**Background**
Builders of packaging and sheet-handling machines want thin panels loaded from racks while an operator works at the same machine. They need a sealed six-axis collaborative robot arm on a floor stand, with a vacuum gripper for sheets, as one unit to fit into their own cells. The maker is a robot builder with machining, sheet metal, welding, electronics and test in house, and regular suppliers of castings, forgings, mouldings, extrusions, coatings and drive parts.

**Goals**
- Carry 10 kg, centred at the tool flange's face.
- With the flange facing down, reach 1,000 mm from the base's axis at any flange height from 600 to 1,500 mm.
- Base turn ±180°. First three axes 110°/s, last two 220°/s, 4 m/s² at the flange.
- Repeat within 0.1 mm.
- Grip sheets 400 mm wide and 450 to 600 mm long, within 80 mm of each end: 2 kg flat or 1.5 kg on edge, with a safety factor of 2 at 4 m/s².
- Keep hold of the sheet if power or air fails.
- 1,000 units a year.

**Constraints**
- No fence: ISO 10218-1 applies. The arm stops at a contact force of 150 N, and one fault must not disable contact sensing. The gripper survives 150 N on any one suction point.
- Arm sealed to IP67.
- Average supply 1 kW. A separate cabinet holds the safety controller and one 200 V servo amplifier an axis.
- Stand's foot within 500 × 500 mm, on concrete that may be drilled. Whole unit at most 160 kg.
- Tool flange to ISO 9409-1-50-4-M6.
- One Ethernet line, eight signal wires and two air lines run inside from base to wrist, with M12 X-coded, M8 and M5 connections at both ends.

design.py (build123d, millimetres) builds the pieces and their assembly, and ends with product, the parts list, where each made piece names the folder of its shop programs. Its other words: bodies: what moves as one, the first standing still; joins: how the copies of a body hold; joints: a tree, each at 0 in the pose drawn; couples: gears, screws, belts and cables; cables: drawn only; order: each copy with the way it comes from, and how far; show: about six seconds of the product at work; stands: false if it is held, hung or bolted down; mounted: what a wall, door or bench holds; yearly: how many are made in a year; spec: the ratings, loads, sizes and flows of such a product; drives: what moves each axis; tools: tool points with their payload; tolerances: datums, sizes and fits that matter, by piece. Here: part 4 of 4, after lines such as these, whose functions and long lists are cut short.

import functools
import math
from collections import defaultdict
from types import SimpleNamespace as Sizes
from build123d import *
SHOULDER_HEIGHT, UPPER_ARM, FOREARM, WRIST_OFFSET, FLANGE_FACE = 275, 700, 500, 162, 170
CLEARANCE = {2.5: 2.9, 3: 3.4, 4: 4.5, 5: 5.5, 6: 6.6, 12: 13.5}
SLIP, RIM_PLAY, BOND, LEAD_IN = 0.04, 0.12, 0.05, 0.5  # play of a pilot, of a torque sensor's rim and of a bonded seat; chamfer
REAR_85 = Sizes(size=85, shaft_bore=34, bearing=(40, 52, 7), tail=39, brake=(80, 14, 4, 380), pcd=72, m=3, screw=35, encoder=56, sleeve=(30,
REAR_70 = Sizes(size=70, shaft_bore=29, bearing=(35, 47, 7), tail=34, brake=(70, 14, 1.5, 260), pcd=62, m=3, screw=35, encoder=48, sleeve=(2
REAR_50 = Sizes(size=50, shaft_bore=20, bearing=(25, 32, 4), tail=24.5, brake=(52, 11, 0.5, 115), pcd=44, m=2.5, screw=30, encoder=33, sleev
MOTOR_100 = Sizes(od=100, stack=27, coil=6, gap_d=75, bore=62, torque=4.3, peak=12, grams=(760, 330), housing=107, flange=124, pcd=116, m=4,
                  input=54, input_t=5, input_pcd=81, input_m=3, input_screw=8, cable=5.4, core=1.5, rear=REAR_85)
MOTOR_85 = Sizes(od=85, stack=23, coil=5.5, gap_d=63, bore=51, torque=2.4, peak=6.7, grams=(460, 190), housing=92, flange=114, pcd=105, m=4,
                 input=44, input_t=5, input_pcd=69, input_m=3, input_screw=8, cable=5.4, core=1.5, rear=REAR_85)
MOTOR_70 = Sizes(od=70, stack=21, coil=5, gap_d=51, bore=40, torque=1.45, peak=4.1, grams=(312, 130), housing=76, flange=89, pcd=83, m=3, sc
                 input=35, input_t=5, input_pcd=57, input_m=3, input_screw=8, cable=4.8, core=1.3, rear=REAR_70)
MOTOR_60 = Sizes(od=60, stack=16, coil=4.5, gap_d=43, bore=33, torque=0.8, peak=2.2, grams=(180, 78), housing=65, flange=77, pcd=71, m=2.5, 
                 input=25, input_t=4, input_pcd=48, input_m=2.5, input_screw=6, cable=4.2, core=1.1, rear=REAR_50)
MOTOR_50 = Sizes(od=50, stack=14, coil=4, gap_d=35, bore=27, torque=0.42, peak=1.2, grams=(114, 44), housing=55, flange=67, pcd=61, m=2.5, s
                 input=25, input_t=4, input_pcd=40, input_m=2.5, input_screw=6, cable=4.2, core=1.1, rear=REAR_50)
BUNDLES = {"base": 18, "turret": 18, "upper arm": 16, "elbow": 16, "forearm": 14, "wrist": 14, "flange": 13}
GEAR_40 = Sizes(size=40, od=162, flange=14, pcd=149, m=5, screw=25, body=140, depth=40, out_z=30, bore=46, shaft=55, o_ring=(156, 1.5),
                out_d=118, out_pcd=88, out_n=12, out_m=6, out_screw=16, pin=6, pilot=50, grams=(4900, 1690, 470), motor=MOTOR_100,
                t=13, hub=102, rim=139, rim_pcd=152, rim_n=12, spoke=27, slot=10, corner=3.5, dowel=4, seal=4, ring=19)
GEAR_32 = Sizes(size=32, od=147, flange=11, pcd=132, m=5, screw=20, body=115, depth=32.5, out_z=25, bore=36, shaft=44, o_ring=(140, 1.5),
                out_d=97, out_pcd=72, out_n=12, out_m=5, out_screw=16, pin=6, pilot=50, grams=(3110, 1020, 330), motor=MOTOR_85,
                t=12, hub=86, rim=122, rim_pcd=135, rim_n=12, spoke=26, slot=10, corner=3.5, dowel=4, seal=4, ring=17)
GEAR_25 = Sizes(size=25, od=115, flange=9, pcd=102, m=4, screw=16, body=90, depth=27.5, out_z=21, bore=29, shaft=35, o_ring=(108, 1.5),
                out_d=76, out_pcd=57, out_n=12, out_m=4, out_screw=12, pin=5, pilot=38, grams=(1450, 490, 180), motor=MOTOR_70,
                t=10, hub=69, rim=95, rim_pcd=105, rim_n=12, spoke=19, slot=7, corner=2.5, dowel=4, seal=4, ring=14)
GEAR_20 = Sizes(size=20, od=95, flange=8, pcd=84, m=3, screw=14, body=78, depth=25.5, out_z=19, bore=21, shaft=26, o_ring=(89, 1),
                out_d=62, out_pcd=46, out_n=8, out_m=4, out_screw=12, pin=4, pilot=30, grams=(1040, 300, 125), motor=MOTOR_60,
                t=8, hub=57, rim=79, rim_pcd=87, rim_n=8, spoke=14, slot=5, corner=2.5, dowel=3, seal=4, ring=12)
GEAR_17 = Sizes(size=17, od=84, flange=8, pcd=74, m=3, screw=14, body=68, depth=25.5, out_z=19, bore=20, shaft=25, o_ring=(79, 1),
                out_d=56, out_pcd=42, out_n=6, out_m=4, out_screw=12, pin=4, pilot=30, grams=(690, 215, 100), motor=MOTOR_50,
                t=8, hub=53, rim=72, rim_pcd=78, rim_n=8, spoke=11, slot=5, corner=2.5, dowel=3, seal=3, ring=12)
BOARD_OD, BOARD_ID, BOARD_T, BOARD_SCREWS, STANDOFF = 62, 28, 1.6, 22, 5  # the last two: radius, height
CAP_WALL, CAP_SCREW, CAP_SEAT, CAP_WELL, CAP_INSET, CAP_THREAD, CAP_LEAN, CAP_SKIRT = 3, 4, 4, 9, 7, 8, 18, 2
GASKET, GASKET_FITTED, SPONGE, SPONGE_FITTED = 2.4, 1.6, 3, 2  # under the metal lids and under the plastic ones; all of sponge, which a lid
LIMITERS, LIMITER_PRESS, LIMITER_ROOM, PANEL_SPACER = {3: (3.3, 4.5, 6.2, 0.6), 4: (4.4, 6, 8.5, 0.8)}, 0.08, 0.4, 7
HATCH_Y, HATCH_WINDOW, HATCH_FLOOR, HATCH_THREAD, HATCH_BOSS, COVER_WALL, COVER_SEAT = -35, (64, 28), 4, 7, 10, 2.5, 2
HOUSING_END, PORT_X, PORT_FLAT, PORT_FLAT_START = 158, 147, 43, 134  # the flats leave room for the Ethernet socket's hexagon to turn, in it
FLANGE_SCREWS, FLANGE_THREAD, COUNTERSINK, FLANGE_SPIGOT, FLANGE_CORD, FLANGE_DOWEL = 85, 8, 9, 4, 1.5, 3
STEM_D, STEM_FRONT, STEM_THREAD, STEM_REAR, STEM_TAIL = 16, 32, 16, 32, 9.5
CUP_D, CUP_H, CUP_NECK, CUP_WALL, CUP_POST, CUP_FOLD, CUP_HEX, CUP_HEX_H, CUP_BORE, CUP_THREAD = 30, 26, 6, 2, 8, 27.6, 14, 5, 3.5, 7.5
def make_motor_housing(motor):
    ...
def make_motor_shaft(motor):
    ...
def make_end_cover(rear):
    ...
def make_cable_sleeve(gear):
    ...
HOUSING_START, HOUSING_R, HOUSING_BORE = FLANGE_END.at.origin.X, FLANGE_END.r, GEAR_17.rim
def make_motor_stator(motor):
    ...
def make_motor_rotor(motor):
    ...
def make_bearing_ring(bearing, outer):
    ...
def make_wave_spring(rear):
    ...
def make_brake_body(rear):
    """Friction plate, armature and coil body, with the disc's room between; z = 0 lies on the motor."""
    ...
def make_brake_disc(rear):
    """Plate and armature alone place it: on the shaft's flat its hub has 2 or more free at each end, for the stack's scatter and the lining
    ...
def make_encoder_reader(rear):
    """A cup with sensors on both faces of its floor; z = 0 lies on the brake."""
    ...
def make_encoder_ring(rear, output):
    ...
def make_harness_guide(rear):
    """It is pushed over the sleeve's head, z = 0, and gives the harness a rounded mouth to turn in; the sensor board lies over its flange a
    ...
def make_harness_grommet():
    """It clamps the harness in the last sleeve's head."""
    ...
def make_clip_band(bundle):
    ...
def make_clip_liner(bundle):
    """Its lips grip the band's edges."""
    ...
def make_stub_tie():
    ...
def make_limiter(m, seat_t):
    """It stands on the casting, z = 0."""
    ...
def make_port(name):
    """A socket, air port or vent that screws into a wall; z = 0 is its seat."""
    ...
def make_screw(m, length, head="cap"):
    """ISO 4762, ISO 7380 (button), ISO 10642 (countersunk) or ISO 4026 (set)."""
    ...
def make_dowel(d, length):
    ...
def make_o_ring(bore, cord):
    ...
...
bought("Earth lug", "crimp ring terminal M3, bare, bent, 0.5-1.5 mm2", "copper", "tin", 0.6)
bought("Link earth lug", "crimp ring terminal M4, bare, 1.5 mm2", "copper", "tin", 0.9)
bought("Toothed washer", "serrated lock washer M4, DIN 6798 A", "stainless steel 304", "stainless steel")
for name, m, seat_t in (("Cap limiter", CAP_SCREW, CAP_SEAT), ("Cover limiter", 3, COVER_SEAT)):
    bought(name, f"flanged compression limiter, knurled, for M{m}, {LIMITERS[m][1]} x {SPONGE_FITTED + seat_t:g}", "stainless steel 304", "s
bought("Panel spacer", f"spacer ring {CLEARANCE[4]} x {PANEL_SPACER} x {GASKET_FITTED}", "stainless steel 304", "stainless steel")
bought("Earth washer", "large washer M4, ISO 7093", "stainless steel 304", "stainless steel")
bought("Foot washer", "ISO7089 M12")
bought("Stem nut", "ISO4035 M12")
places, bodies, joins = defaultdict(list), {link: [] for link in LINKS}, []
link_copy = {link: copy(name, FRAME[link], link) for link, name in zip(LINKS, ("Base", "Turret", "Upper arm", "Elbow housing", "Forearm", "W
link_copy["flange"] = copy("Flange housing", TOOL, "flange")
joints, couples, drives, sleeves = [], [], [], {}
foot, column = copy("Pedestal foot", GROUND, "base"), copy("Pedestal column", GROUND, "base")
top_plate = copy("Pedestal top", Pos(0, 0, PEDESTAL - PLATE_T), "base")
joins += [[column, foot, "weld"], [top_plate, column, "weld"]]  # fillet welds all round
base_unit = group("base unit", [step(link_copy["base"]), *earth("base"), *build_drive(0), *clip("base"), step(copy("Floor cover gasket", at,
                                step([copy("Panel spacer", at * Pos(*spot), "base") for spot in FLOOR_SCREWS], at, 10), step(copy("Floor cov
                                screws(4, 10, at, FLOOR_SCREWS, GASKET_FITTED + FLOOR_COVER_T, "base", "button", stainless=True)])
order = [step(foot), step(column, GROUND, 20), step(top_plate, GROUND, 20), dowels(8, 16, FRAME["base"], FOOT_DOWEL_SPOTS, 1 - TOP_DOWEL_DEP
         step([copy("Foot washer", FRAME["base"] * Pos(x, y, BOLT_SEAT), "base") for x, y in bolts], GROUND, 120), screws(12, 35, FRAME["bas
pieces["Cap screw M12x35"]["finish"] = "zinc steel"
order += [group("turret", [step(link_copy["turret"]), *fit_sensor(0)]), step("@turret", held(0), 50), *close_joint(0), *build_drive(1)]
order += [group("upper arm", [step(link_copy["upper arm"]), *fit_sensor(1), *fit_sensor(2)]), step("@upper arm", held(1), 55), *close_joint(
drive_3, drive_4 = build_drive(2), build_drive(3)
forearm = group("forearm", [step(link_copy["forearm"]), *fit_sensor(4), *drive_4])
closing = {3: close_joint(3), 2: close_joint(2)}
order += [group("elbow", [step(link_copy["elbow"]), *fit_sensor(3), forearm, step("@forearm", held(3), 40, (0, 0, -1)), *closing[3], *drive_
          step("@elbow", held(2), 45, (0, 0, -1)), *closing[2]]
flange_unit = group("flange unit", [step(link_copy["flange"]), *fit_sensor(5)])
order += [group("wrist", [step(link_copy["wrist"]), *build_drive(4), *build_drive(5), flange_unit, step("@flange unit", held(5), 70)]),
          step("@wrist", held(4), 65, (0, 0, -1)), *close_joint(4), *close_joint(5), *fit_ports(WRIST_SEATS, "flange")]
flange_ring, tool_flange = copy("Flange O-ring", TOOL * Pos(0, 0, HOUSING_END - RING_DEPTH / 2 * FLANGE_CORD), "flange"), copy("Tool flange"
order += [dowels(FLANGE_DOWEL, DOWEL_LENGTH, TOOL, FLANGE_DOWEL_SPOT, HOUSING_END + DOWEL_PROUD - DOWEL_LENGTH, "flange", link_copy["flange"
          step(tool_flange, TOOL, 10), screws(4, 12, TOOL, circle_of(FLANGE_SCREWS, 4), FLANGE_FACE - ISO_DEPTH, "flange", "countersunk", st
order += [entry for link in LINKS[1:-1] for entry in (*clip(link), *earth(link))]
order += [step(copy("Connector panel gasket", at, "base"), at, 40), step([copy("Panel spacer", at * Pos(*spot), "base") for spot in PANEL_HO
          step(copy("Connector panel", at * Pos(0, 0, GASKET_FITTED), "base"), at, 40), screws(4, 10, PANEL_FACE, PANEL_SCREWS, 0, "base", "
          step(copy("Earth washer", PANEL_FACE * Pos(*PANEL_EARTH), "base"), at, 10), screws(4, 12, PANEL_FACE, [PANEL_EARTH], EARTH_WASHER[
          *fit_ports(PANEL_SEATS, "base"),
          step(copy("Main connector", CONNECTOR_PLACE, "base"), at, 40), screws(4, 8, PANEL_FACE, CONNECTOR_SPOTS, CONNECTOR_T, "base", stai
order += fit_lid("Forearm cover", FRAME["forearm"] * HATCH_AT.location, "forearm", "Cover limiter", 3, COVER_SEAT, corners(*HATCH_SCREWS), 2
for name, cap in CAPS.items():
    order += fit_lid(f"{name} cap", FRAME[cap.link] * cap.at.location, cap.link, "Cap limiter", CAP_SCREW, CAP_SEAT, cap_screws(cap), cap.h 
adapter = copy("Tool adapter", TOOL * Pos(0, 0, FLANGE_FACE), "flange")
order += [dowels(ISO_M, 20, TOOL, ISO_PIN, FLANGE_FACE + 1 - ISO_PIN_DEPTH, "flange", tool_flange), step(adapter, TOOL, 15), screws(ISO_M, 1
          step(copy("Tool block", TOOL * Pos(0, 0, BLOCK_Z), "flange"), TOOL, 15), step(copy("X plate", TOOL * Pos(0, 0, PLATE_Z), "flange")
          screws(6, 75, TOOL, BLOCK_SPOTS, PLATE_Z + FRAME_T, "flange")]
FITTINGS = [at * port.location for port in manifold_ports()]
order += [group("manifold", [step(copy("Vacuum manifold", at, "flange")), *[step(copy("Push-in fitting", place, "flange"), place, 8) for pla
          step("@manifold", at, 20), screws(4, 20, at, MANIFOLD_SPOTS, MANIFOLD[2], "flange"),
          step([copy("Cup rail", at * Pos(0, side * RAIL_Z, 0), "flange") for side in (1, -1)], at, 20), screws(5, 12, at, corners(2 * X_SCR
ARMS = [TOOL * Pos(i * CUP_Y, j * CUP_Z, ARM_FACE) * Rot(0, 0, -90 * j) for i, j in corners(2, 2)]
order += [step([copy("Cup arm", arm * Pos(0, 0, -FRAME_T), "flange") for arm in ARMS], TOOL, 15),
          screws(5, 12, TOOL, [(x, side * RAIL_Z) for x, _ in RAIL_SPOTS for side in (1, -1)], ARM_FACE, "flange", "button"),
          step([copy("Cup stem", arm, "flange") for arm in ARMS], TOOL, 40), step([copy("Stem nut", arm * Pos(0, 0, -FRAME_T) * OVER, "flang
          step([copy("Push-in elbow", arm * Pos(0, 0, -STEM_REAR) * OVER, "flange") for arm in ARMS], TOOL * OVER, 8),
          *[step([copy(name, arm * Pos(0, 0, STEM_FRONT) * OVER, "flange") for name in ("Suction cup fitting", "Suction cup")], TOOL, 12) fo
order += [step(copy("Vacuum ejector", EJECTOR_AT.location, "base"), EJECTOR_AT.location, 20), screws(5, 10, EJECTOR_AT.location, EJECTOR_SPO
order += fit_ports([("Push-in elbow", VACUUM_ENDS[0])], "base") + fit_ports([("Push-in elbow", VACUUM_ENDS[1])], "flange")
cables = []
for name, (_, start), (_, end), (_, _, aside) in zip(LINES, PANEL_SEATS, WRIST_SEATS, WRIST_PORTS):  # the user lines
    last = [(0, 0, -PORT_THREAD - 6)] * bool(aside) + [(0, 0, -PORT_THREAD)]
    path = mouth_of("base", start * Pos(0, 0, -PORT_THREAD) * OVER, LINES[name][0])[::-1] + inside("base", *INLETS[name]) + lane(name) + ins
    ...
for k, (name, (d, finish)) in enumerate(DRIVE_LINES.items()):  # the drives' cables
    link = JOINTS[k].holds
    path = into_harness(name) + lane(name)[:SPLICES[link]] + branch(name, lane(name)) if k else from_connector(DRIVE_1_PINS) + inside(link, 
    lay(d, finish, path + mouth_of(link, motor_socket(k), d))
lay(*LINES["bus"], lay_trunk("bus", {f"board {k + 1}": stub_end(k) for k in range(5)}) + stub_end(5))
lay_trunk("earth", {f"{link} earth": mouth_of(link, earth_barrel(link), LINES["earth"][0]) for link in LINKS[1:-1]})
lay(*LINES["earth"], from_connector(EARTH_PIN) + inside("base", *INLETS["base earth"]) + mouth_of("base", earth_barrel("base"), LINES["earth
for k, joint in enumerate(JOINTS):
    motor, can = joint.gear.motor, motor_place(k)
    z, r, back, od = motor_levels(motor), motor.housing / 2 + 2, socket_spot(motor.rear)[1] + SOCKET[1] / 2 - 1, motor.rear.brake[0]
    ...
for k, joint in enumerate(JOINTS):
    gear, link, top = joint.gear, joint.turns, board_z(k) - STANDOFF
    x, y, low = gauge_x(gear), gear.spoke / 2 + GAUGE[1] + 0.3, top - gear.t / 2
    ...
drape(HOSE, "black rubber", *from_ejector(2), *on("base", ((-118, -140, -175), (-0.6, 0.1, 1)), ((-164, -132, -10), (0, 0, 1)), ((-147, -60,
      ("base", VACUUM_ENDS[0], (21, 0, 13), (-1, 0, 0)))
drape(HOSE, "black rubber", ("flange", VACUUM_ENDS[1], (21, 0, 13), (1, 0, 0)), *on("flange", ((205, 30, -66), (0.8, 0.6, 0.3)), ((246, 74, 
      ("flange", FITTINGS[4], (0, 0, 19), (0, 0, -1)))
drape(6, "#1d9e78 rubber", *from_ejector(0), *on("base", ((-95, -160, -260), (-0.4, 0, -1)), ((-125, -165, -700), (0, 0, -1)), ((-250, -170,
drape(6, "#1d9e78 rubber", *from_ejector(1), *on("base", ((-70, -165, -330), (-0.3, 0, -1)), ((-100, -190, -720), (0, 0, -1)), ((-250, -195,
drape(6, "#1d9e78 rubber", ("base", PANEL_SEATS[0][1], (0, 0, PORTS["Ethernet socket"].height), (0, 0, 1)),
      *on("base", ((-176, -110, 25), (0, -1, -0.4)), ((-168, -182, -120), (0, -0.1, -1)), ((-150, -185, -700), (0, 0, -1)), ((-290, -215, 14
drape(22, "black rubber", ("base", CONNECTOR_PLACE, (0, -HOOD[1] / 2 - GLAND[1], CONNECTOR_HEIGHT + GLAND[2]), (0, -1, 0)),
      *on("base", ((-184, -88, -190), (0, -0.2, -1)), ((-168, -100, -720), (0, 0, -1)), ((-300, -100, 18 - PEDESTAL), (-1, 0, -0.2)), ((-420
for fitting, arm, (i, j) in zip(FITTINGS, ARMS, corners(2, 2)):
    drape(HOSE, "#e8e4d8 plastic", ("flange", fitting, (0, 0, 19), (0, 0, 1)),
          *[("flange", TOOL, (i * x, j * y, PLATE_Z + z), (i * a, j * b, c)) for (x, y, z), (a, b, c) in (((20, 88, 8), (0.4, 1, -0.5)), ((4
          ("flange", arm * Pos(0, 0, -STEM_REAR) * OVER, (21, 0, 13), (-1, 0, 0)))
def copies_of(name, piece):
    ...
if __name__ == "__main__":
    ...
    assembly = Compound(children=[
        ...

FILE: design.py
        *copies_of("Panel spacer", make_washer(CLEARANCE[4], PANEL_SPACER, GASKET_FITTED)),  # Panel spacer
        *copies_of("Cap limiter", make_limiter(CAP_SCREW, CAP_SEAT)),  # Cap limiter
        *copies_of("Cover limiter", make_limiter(3, COVER_SEAT)),  # Cover limiter
        *copies_of("Motor housing 100", make_motor_housing(MOTOR_100)),  # Motor housing 100
        *copies_of("Motor shaft 100", make_motor_shaft(MOTOR_100)),  # Motor shaft 100
        *copies_of("Motor stator 100", make_motor_stator(MOTOR_100)),  # Motor stator 100
        *copies_of("Motor rotor 100", make_motor_rotor(MOTOR_100)),  # Motor rotor 100
        *copies_of("Motor O-ring 100", make_o_ring(MOTOR_100.spigot, MOTOR_100.cord)),  # Motor O-ring 100
        *copies_of("Cable sleeve 100", make_cable_sleeve(GEAR_40)),  # Cable sleeve 100
        *copies_of("Motor housing 85", make_motor_housing(MOTOR_85)),  # Motor housing 85
        *copies_of("Motor shaft 85", make_motor_shaft(MOTOR_85)),  # Motor shaft 85
        *copies_of("Motor stator 85", make_motor_stator(MOTOR_85)),  # Motor stator 85
        *copies_of("Motor rotor 85", make_motor_rotor(MOTOR_85)),  # Motor rotor 85
        *copies_of("Motor O-ring 85", make_o_ring(MOTOR_85.spigot, MOTOR_85.cord)),  # Motor O-ring 85
        *copies_of("Cable sleeve 85", make_cable_sleeve(GEAR_32)),  # Cable sleeve 85
        *copies_of("Motor housing 70", make_motor_housing(MOTOR_70)),  # Motor housing 70
        *copies_of("Motor shaft 70", make_motor_shaft(MOTOR_70)),  # Motor shaft 70
        *copies_of("Motor stator 70", make_motor_stator(MOTOR_70)),  # Motor stator 70
        *copies_of("Motor rotor 70", make_motor_rotor(MOTOR_70)),  # Motor rotor 70
        *copies_of("Motor O-ring 70", make_o_ring(MOTOR_70.spigot, MOTOR_70.cord)),  # Motor O-ring 70
        *copies_of("Cable sleeve 70", make_cable_sleeve(GEAR_25)),  # Cable sleeve 70
        *copies_of("Motor housing 60", make_motor_housing(MOTOR_60)),  # Motor housing 60
        *copies_of("Motor shaft 60", make_motor_shaft(MOTOR_60)),  # Motor shaft 60
        *copies_of("Motor stator 60", make_motor_stator(MOTOR_60)),  # Motor stator 60
        *copies_of("Motor rotor 60", make_motor_rotor(MOTOR_60)),  # Motor rotor 60
        *copies_of("Motor O-ring 60", make_o_ring(MOTOR_60.spigot, MOTOR_60.cord)),  # Motor O-ring 60
        *copies_of("Cable sleeve 60", make_cable_sleeve(GEAR_20)),  # Cable sleeve 60
        *copies_of("Motor housing 50", make_motor_housing(MOTOR_50)),  # Motor housing 50
        *copies_of("Motor shaft 50", make_motor_shaft(MOTOR_50)),  # Motor shaft 50
        *copies_of("Motor stator 50", make_motor_stator(MOTOR_50)),  # Motor stator 50
        *copies_of("Motor rotor 50", make_motor_rotor(MOTOR_50)),  # Motor rotor 50
        *copies_of("Motor O-ring 50", make_o_ring(MOTOR_50.spigot, MOTOR_50.cord)),  # Motor O-ring 50
        *copies_of("Cable sleeve 50", make_cable_sleeve(GEAR_17)),  # Cable sleeve 50
        *copies_of("End cover 85", make_end_cover(REAR_85)),  # End cover 85
        *copies_of("Wave spring 85", make_wave_spring(REAR_85)),  # Wave spring 85
        *copies_of("Brake body 85", make_brake_body(REAR_85)),  # Brake body 85
        *copies_of("Brake disc 85", make_brake_disc(REAR_85)),  # Brake disc 85
        *copies_of("Encoder reader 85", make_encoder_reader(REAR_85)),  # Encoder reader 85
        *copies_of("Bearing inner ring 85", make_bearing_ring(REAR_85.bearing, outer=False)),  # Bearing inner ring 85
        *copies_of("Bearing outer ring 85", make_bearing_ring(REAR_85.bearing, outer=True)),  # Bearing outer ring 85
        *copies_of("Sleeve bearing inner ring 85", make_bearing_ring(REAR_85.sleeve_bearing, outer=False)),  # Sleeve bearing inner ring 85
        *copies_of("Sleeve bearing outer ring 85", make_bearing_ring(REAR_85.sleeve_bearing, outer=True)),  # Sleeve bearing outer ring 85
        *copies_of("Motor encoder ring 85", make_encoder_ring(REAR_85, output=False)),  # Motor encoder ring 85
        *copies_of("Output encoder ring 85", make_encoder_ring(REAR_85, output=True)),  # Output encoder ring 85
        *copies_of("Harness guide 85", make_harness_guide(REAR_85)),  # Harness guide 85
        *copies_of("End cover 70", make_end_cover(REAR_70)),  # End cover 70
        *copies_of("Wave spring 70", make_wave_spring(REAR_70)),  # Wave spring 70
        *copies_of("Brake body 70", make_brake_body(REAR_70)),  # Brake body 70
        *copies_of("Brake disc 70", make_brake_disc(REAR_70)),  # Brake disc 70
        *copies_of("Encoder reader 70", make_encoder_reader(REAR_70)),  # Encoder reader 70
        *copies_of("Bearing inner ring 70", make_bearing_ring(REAR_70.bearing, outer=False)),  # Bearing inner ring 70
        *copies_of("Bearing outer ring 70", make_bearing_ring(REAR_70.bearing, outer=True)),  # Bearing outer ring 70
        *copies_of("Sleeve bearing inner ring 70", make_bearing_ring(REAR_70.sleeve_bearing, outer=False)),  # Sleeve bearing inner ring 70
        *copies_of("Sleeve bearing outer ring 70", make_bearing_ring(REAR_70.sleeve_bearing, outer=True)),  # Sleeve bearing outer ring 70
        *copies_of("Motor encoder ring 70", make_encoder_ring(REAR_70, output=False)),  # Motor encoder ring 70
        *copies_of("Output encoder ring 70", make_encoder_ring(REAR_70, output=True)),  # Output encoder ring 70
        *copies_of("Harness guide 70", make_harness_guide(REAR_70)),  # Harness guide 70
        *copies_of("End cover 50", make_end_cover(REAR_50)),  # End cover 50
        *copies_of("Wave spring 50", make_wave_spring(REAR_50)),  # Wave spring 50
        *copies_of("Brake body 50", make_brake_body(REAR_50)),  # Brake body 50
        *copies_of("Brake disc 50", make_brake_disc(REAR_50)),  # Brake disc 50
        *copies_of("Encoder reader 50", make_encoder_reader(REAR_50)),  # Encoder reader 50
        *copies_of("Bearing inner ring 50", make_bearing_ring(REAR_50.bearing, outer=False)),  # Bearing inner ring 50
        *copies_of("Bearing outer ring 50", make_bearing_ring(REAR_50.bearing, outer=True)),  # Bearing outer ring 50
        *copies_of("Sleeve bearing inner ring 50", make_bearing_ring(REAR_50.sleeve_bearing, outer=False)),  # Sleeve bearing inner ring 50
        *copies_of("Sleeve bearing outer ring 50", make_bearing_ring(REAR_50.sleeve_bearing, outer=True)),  # Sleeve bearing outer ring 50
        *copies_of("Motor encoder ring 50", make_encoder_ring(REAR_50, output=False)),  # Motor encoder ring 50
        *copies_of("Output encoder ring 50", make_encoder_ring(REAR_50, output=True)),  # Output encoder ring 50
        *copies_of("Harness guide 50", make_harness_guide(REAR_50)),  # Harness guide 50
        *copies_of("Harness grommet", make_harness_grommet()),  # Harness grommet
        *copies_of("Clip band 18", make_clip_band(BUNDLES["base"])),  # Clip band 18
        *copies_of("Clip liner 18", make_clip_liner(BUNDLES["base"])),  # Clip liner 18
        *copies_of("Clip band 16", make_clip_band(BUNDLES["elbow"])),  # Clip band 16
        *copies_of("Clip liner 16", make_clip_liner(BUNDLES["elbow"])),  # Clip liner 16
        *copies_of("Clip band 14", make_clip_band(BUNDLES["wrist"])),  # Clip band 14
        *copies_of("Clip liner 14", make_clip_liner(BUNDLES["wrist"])),  # Clip liner 14
        *copies_of("Stub tie", make_stub_tie()),  # Stub tie
        *copies_of("Standoff", make_hexagon(3, 5.5, STANDOFF, stud=6)),  # Standoff
        *copies_of("Ethernet socket", make_port("Ethernet socket")),  # Ethernet socket
        *copies_of("IO socket", make_port("IO socket")),  # IO socket
        *copies_of("Air port", make_port("Air port")),  # Air port
        *copies_of("Open air port", make_port("Open air port")),  # Open air port
        *copies_of("Vent plug", make_port("Vent plug")),  # Vent plug
        *copies_of("Test plug", make_port("Test plug")),  # Test plug
        *copies_of("Flange O-ring", make_o_ring(HOUSING_BORE, FLANGE_CORD)),  # Flange O-ring
        *copies_of("Stem nut", make_hexagon(12, 18, 6)),  # Stem nut
        *copies_of("Foot washer", make_washer(13, 24, 2.5)),  # Foot washer
        *copies_of("Button screw M4x10, stainless, thread lock", make_screw(4, 10, "button")),  # Button screw M4x10, stainless, thread lock
        *copies_of("Button screw M4x12, stainless, thread lock", make_screw(4, 12, "button")),  # Button screw M4x12, stainless, thread lock
        *copies_of("Button screw M5x12, thread lock", make_screw(5, 12, "button")),  # Button screw M5x12, thread lock
        *copies_of("Cap screw M12x35", make_screw(12, 35)),  # Cap screw M12x35
        *copies_of("Cap screw M2.5x12, thread lock", make_screw(2.5, 12)),  # Cap screw M2.5x12, thread lock
        *copies_of("Cap screw M2.5x30, thread lock", make_screw(2.5, 30)),  # Cap screw M2.5x30, thread lock
        *copies_of("Cap screw M2.5x6, thread lock", make_screw(2.5, 6)),  # Cap screw M2.5x6, thread lock
        *copies_of("Cap screw M3x10, stainless, nylon patch", make_screw(3, 10)),  # Cap screw M3x10, stainless, nylon patch
        *copies_of("Cap screw M3x12, thread lock", make_screw(3, 12)),  # Cap screw M3x12, thread lock
        *copies_of("Cap screw M3x14, thread lock", make_screw(3, 14)),  # Cap screw M3x14, thread lock
        *copies_of("Cap screw M3x35, thread lock", make_screw(3, 35)),  # Cap screw M3x35, thread lock
        *copies_of("Cap screw M3x5, thread lock", make_screw(3, 5)),  # Cap screw M3x5, thread lock
        *copies_of("Cap screw M3x6, thread lock", make_screw(3, 6)),  # Cap screw M3x6, thread lock
        *copies_of("Cap screw M3x8, thread lock", make_screw(3, 8)),  # Cap screw M3x8, thread lock
        *copies_of("Cap screw M4x12, thread lock", make_screw(4, 12)),  # Cap screw M4x12, thread lock
        *copies_of("Cap screw M4x14, stainless, nylon patch", make_screw(4, 14)),  # Cap screw M4x14, stainless, nylon patch
        *copies_of("Cap screw M4x16, thread lock", make_screw(4, 16)),  # Cap screw M4x16, thread lock
        *copies_of("Cap screw M4x20, thread lock", make_screw(4, 20)),  # Cap screw M4x20, thread lock
        *copies_of("Cap screw M4x6, thread lock", make_screw(4, 6)),  # Cap screw M4x6, thread lock
        *copies_of("Cap screw M4x8, thread lock", make_screw(4, 8)),  # Cap screw M4x8, thread lock
        *copies_of("Cap screw M4x8", make_screw(4, 8)),  # Cap screw M4x8
        *copies_of("Cap screw M4x8, stainless, thread lock", make_screw(4, 8)),  # Cap screw M4x8, stainless, thread lock
        *copies_of("Cap screw M5x10, thread lock", make_screw(5, 10)),  # Cap screw M5x10, thread lock
        *copies_of("Cap screw M5x16, thread lock", make_screw(5, 16)),  # Cap screw M5x16, thread lock
        *copies_of("Cap screw M5x20, thread lock", make_screw(5, 20)),  # Cap screw M5x20, thread lock
        *copies_of("Cap screw M5x25, thread lock", make_screw(5, 25)),  # Cap screw M5x25, thread lock
        *copies_of("Cap screw M6x16, thread lock", make_screw(6, 16)),  # Cap screw M6x16, thread lock
        *copies_of("Cap screw M6x75, thread lock", make_screw(6, 75)),  # Cap screw M6x75, thread lock
        *copies_of("Countersunk screw M4x12, stainless, thread lock", make_screw(4, 12, "countersunk")),  # Countersunk screw M4x12, stainless, thread lock
        *copies_of("Set screw M2.5x4, thread lock", make_screw(2.5, 4, "set")),  # Set screw M2.5x4, thread lock
        *copies_of("Dowel 3x10", make_dowel(3, 10)),  # Dowel 3x10
        *copies_of("Dowel 4x10", make_dowel(4, 10)),  # Dowel 4x10
        *copies_of("Dowel 6x20", make_dowel(6, 20)),  # Dowel 6x20
        *copies_of("Dowel 8x16", make_dowel(8, 16)),  # Dowel 8x16
    ])

product = {
    "name": "Six-axis collaborative robot arm on a pedestal, with suction frame",
    "yearly": 1000,
    "pieces": pieces,
    "bodies": bodies,
    "joins": joins,
    "joints": joints,  # the ranges are the arm's own; the controller keeps it off the pedestal and off itself
    "couples": couples,
    # At full stretch with its payload the shoulder holds about 370 N m: 3.8 of its motor's 4.3 N m to lift, and under its gear's largest average of 451.
    # The wrist bend holds 25 N m: with its gear's drag, 0.6 of its motor's 0.8 N m. The brakes hold 1.7 times the worst static load or more.
    "drives": drives,
    "tools": [{"on": tool_flange, "at": list(world(TOOL, (0, 0, FLANGE_FACE))), "payload_kg": 10}],
    "cables": cables,
    "order": order,
    "tolerances": {"Tool flange": {"features": [{"at": [-(HOUSING_BORE - SLIP) / 2, 0, HOUSING_END - FLANGE_SPIGOT / 2], "size": "h7"}]},
                   "Flange housing": {"features": [{"at": [-HOUSING_BORE / 2, 0, HOUSING_END - FLANGE_SPIGOT / 2], "size": "H7"}]}},
    "stands": False,
    "mounted": [foot],  # by four floor anchors M16, which are left off
    "show": [
        {"move": {"base turn": 35, "shoulder": 25, "elbow": 55, "wrist bend": -30}, "seconds": 1.2},
        {"move": {"base turn": 35, "shoulder": 5, "elbow": 50, "wrist bend": -45}, "seconds": 0.6},
        {"move": {"base turn": -70, "shoulder": 15, "elbow": 85, "forearm roll": -35, "wrist bend": -130, "flange turn": -90}, "seconds": 1.5},
        {"move": {"base turn": -70, "shoulder": 42, "elbow": 85, "forearm roll": -6, "wrist bend": -133, "flange turn": 125}, "seconds": 1.4},
        {"move": {name: 0 for name in AXIS_NAMES}, "seconds": 1.7},
    ],
    "spec": {"grams": 138000, "ip": 67, "watts": 1000, "mates": [[tool_flange, "PCD 50"]],
             "loads": [{"on": "Cup stem-1", "newtons": 150, "way": list(way(TOOL, (0, 0, -1)))}],  # a knock on one cup, at the contact force at which such an arm stops
             "flows": [{"of": "air", "bar": 0.8, "in": list(world(ARMS[0], (0, 0, STEM_FRONT + CUP_HEX_H + 2))), "out": list(world(ARMS[0], (18, 0, -STEM_REAR - 13))), "bore": 2},
                       {"of": "air", "bar": 0.8, "in": list(world(FITTINGS[0], (0, 0, 16))), "out": list(world(FITTINGS[4], (0, 0, 16))), "bore": 2}]},
}
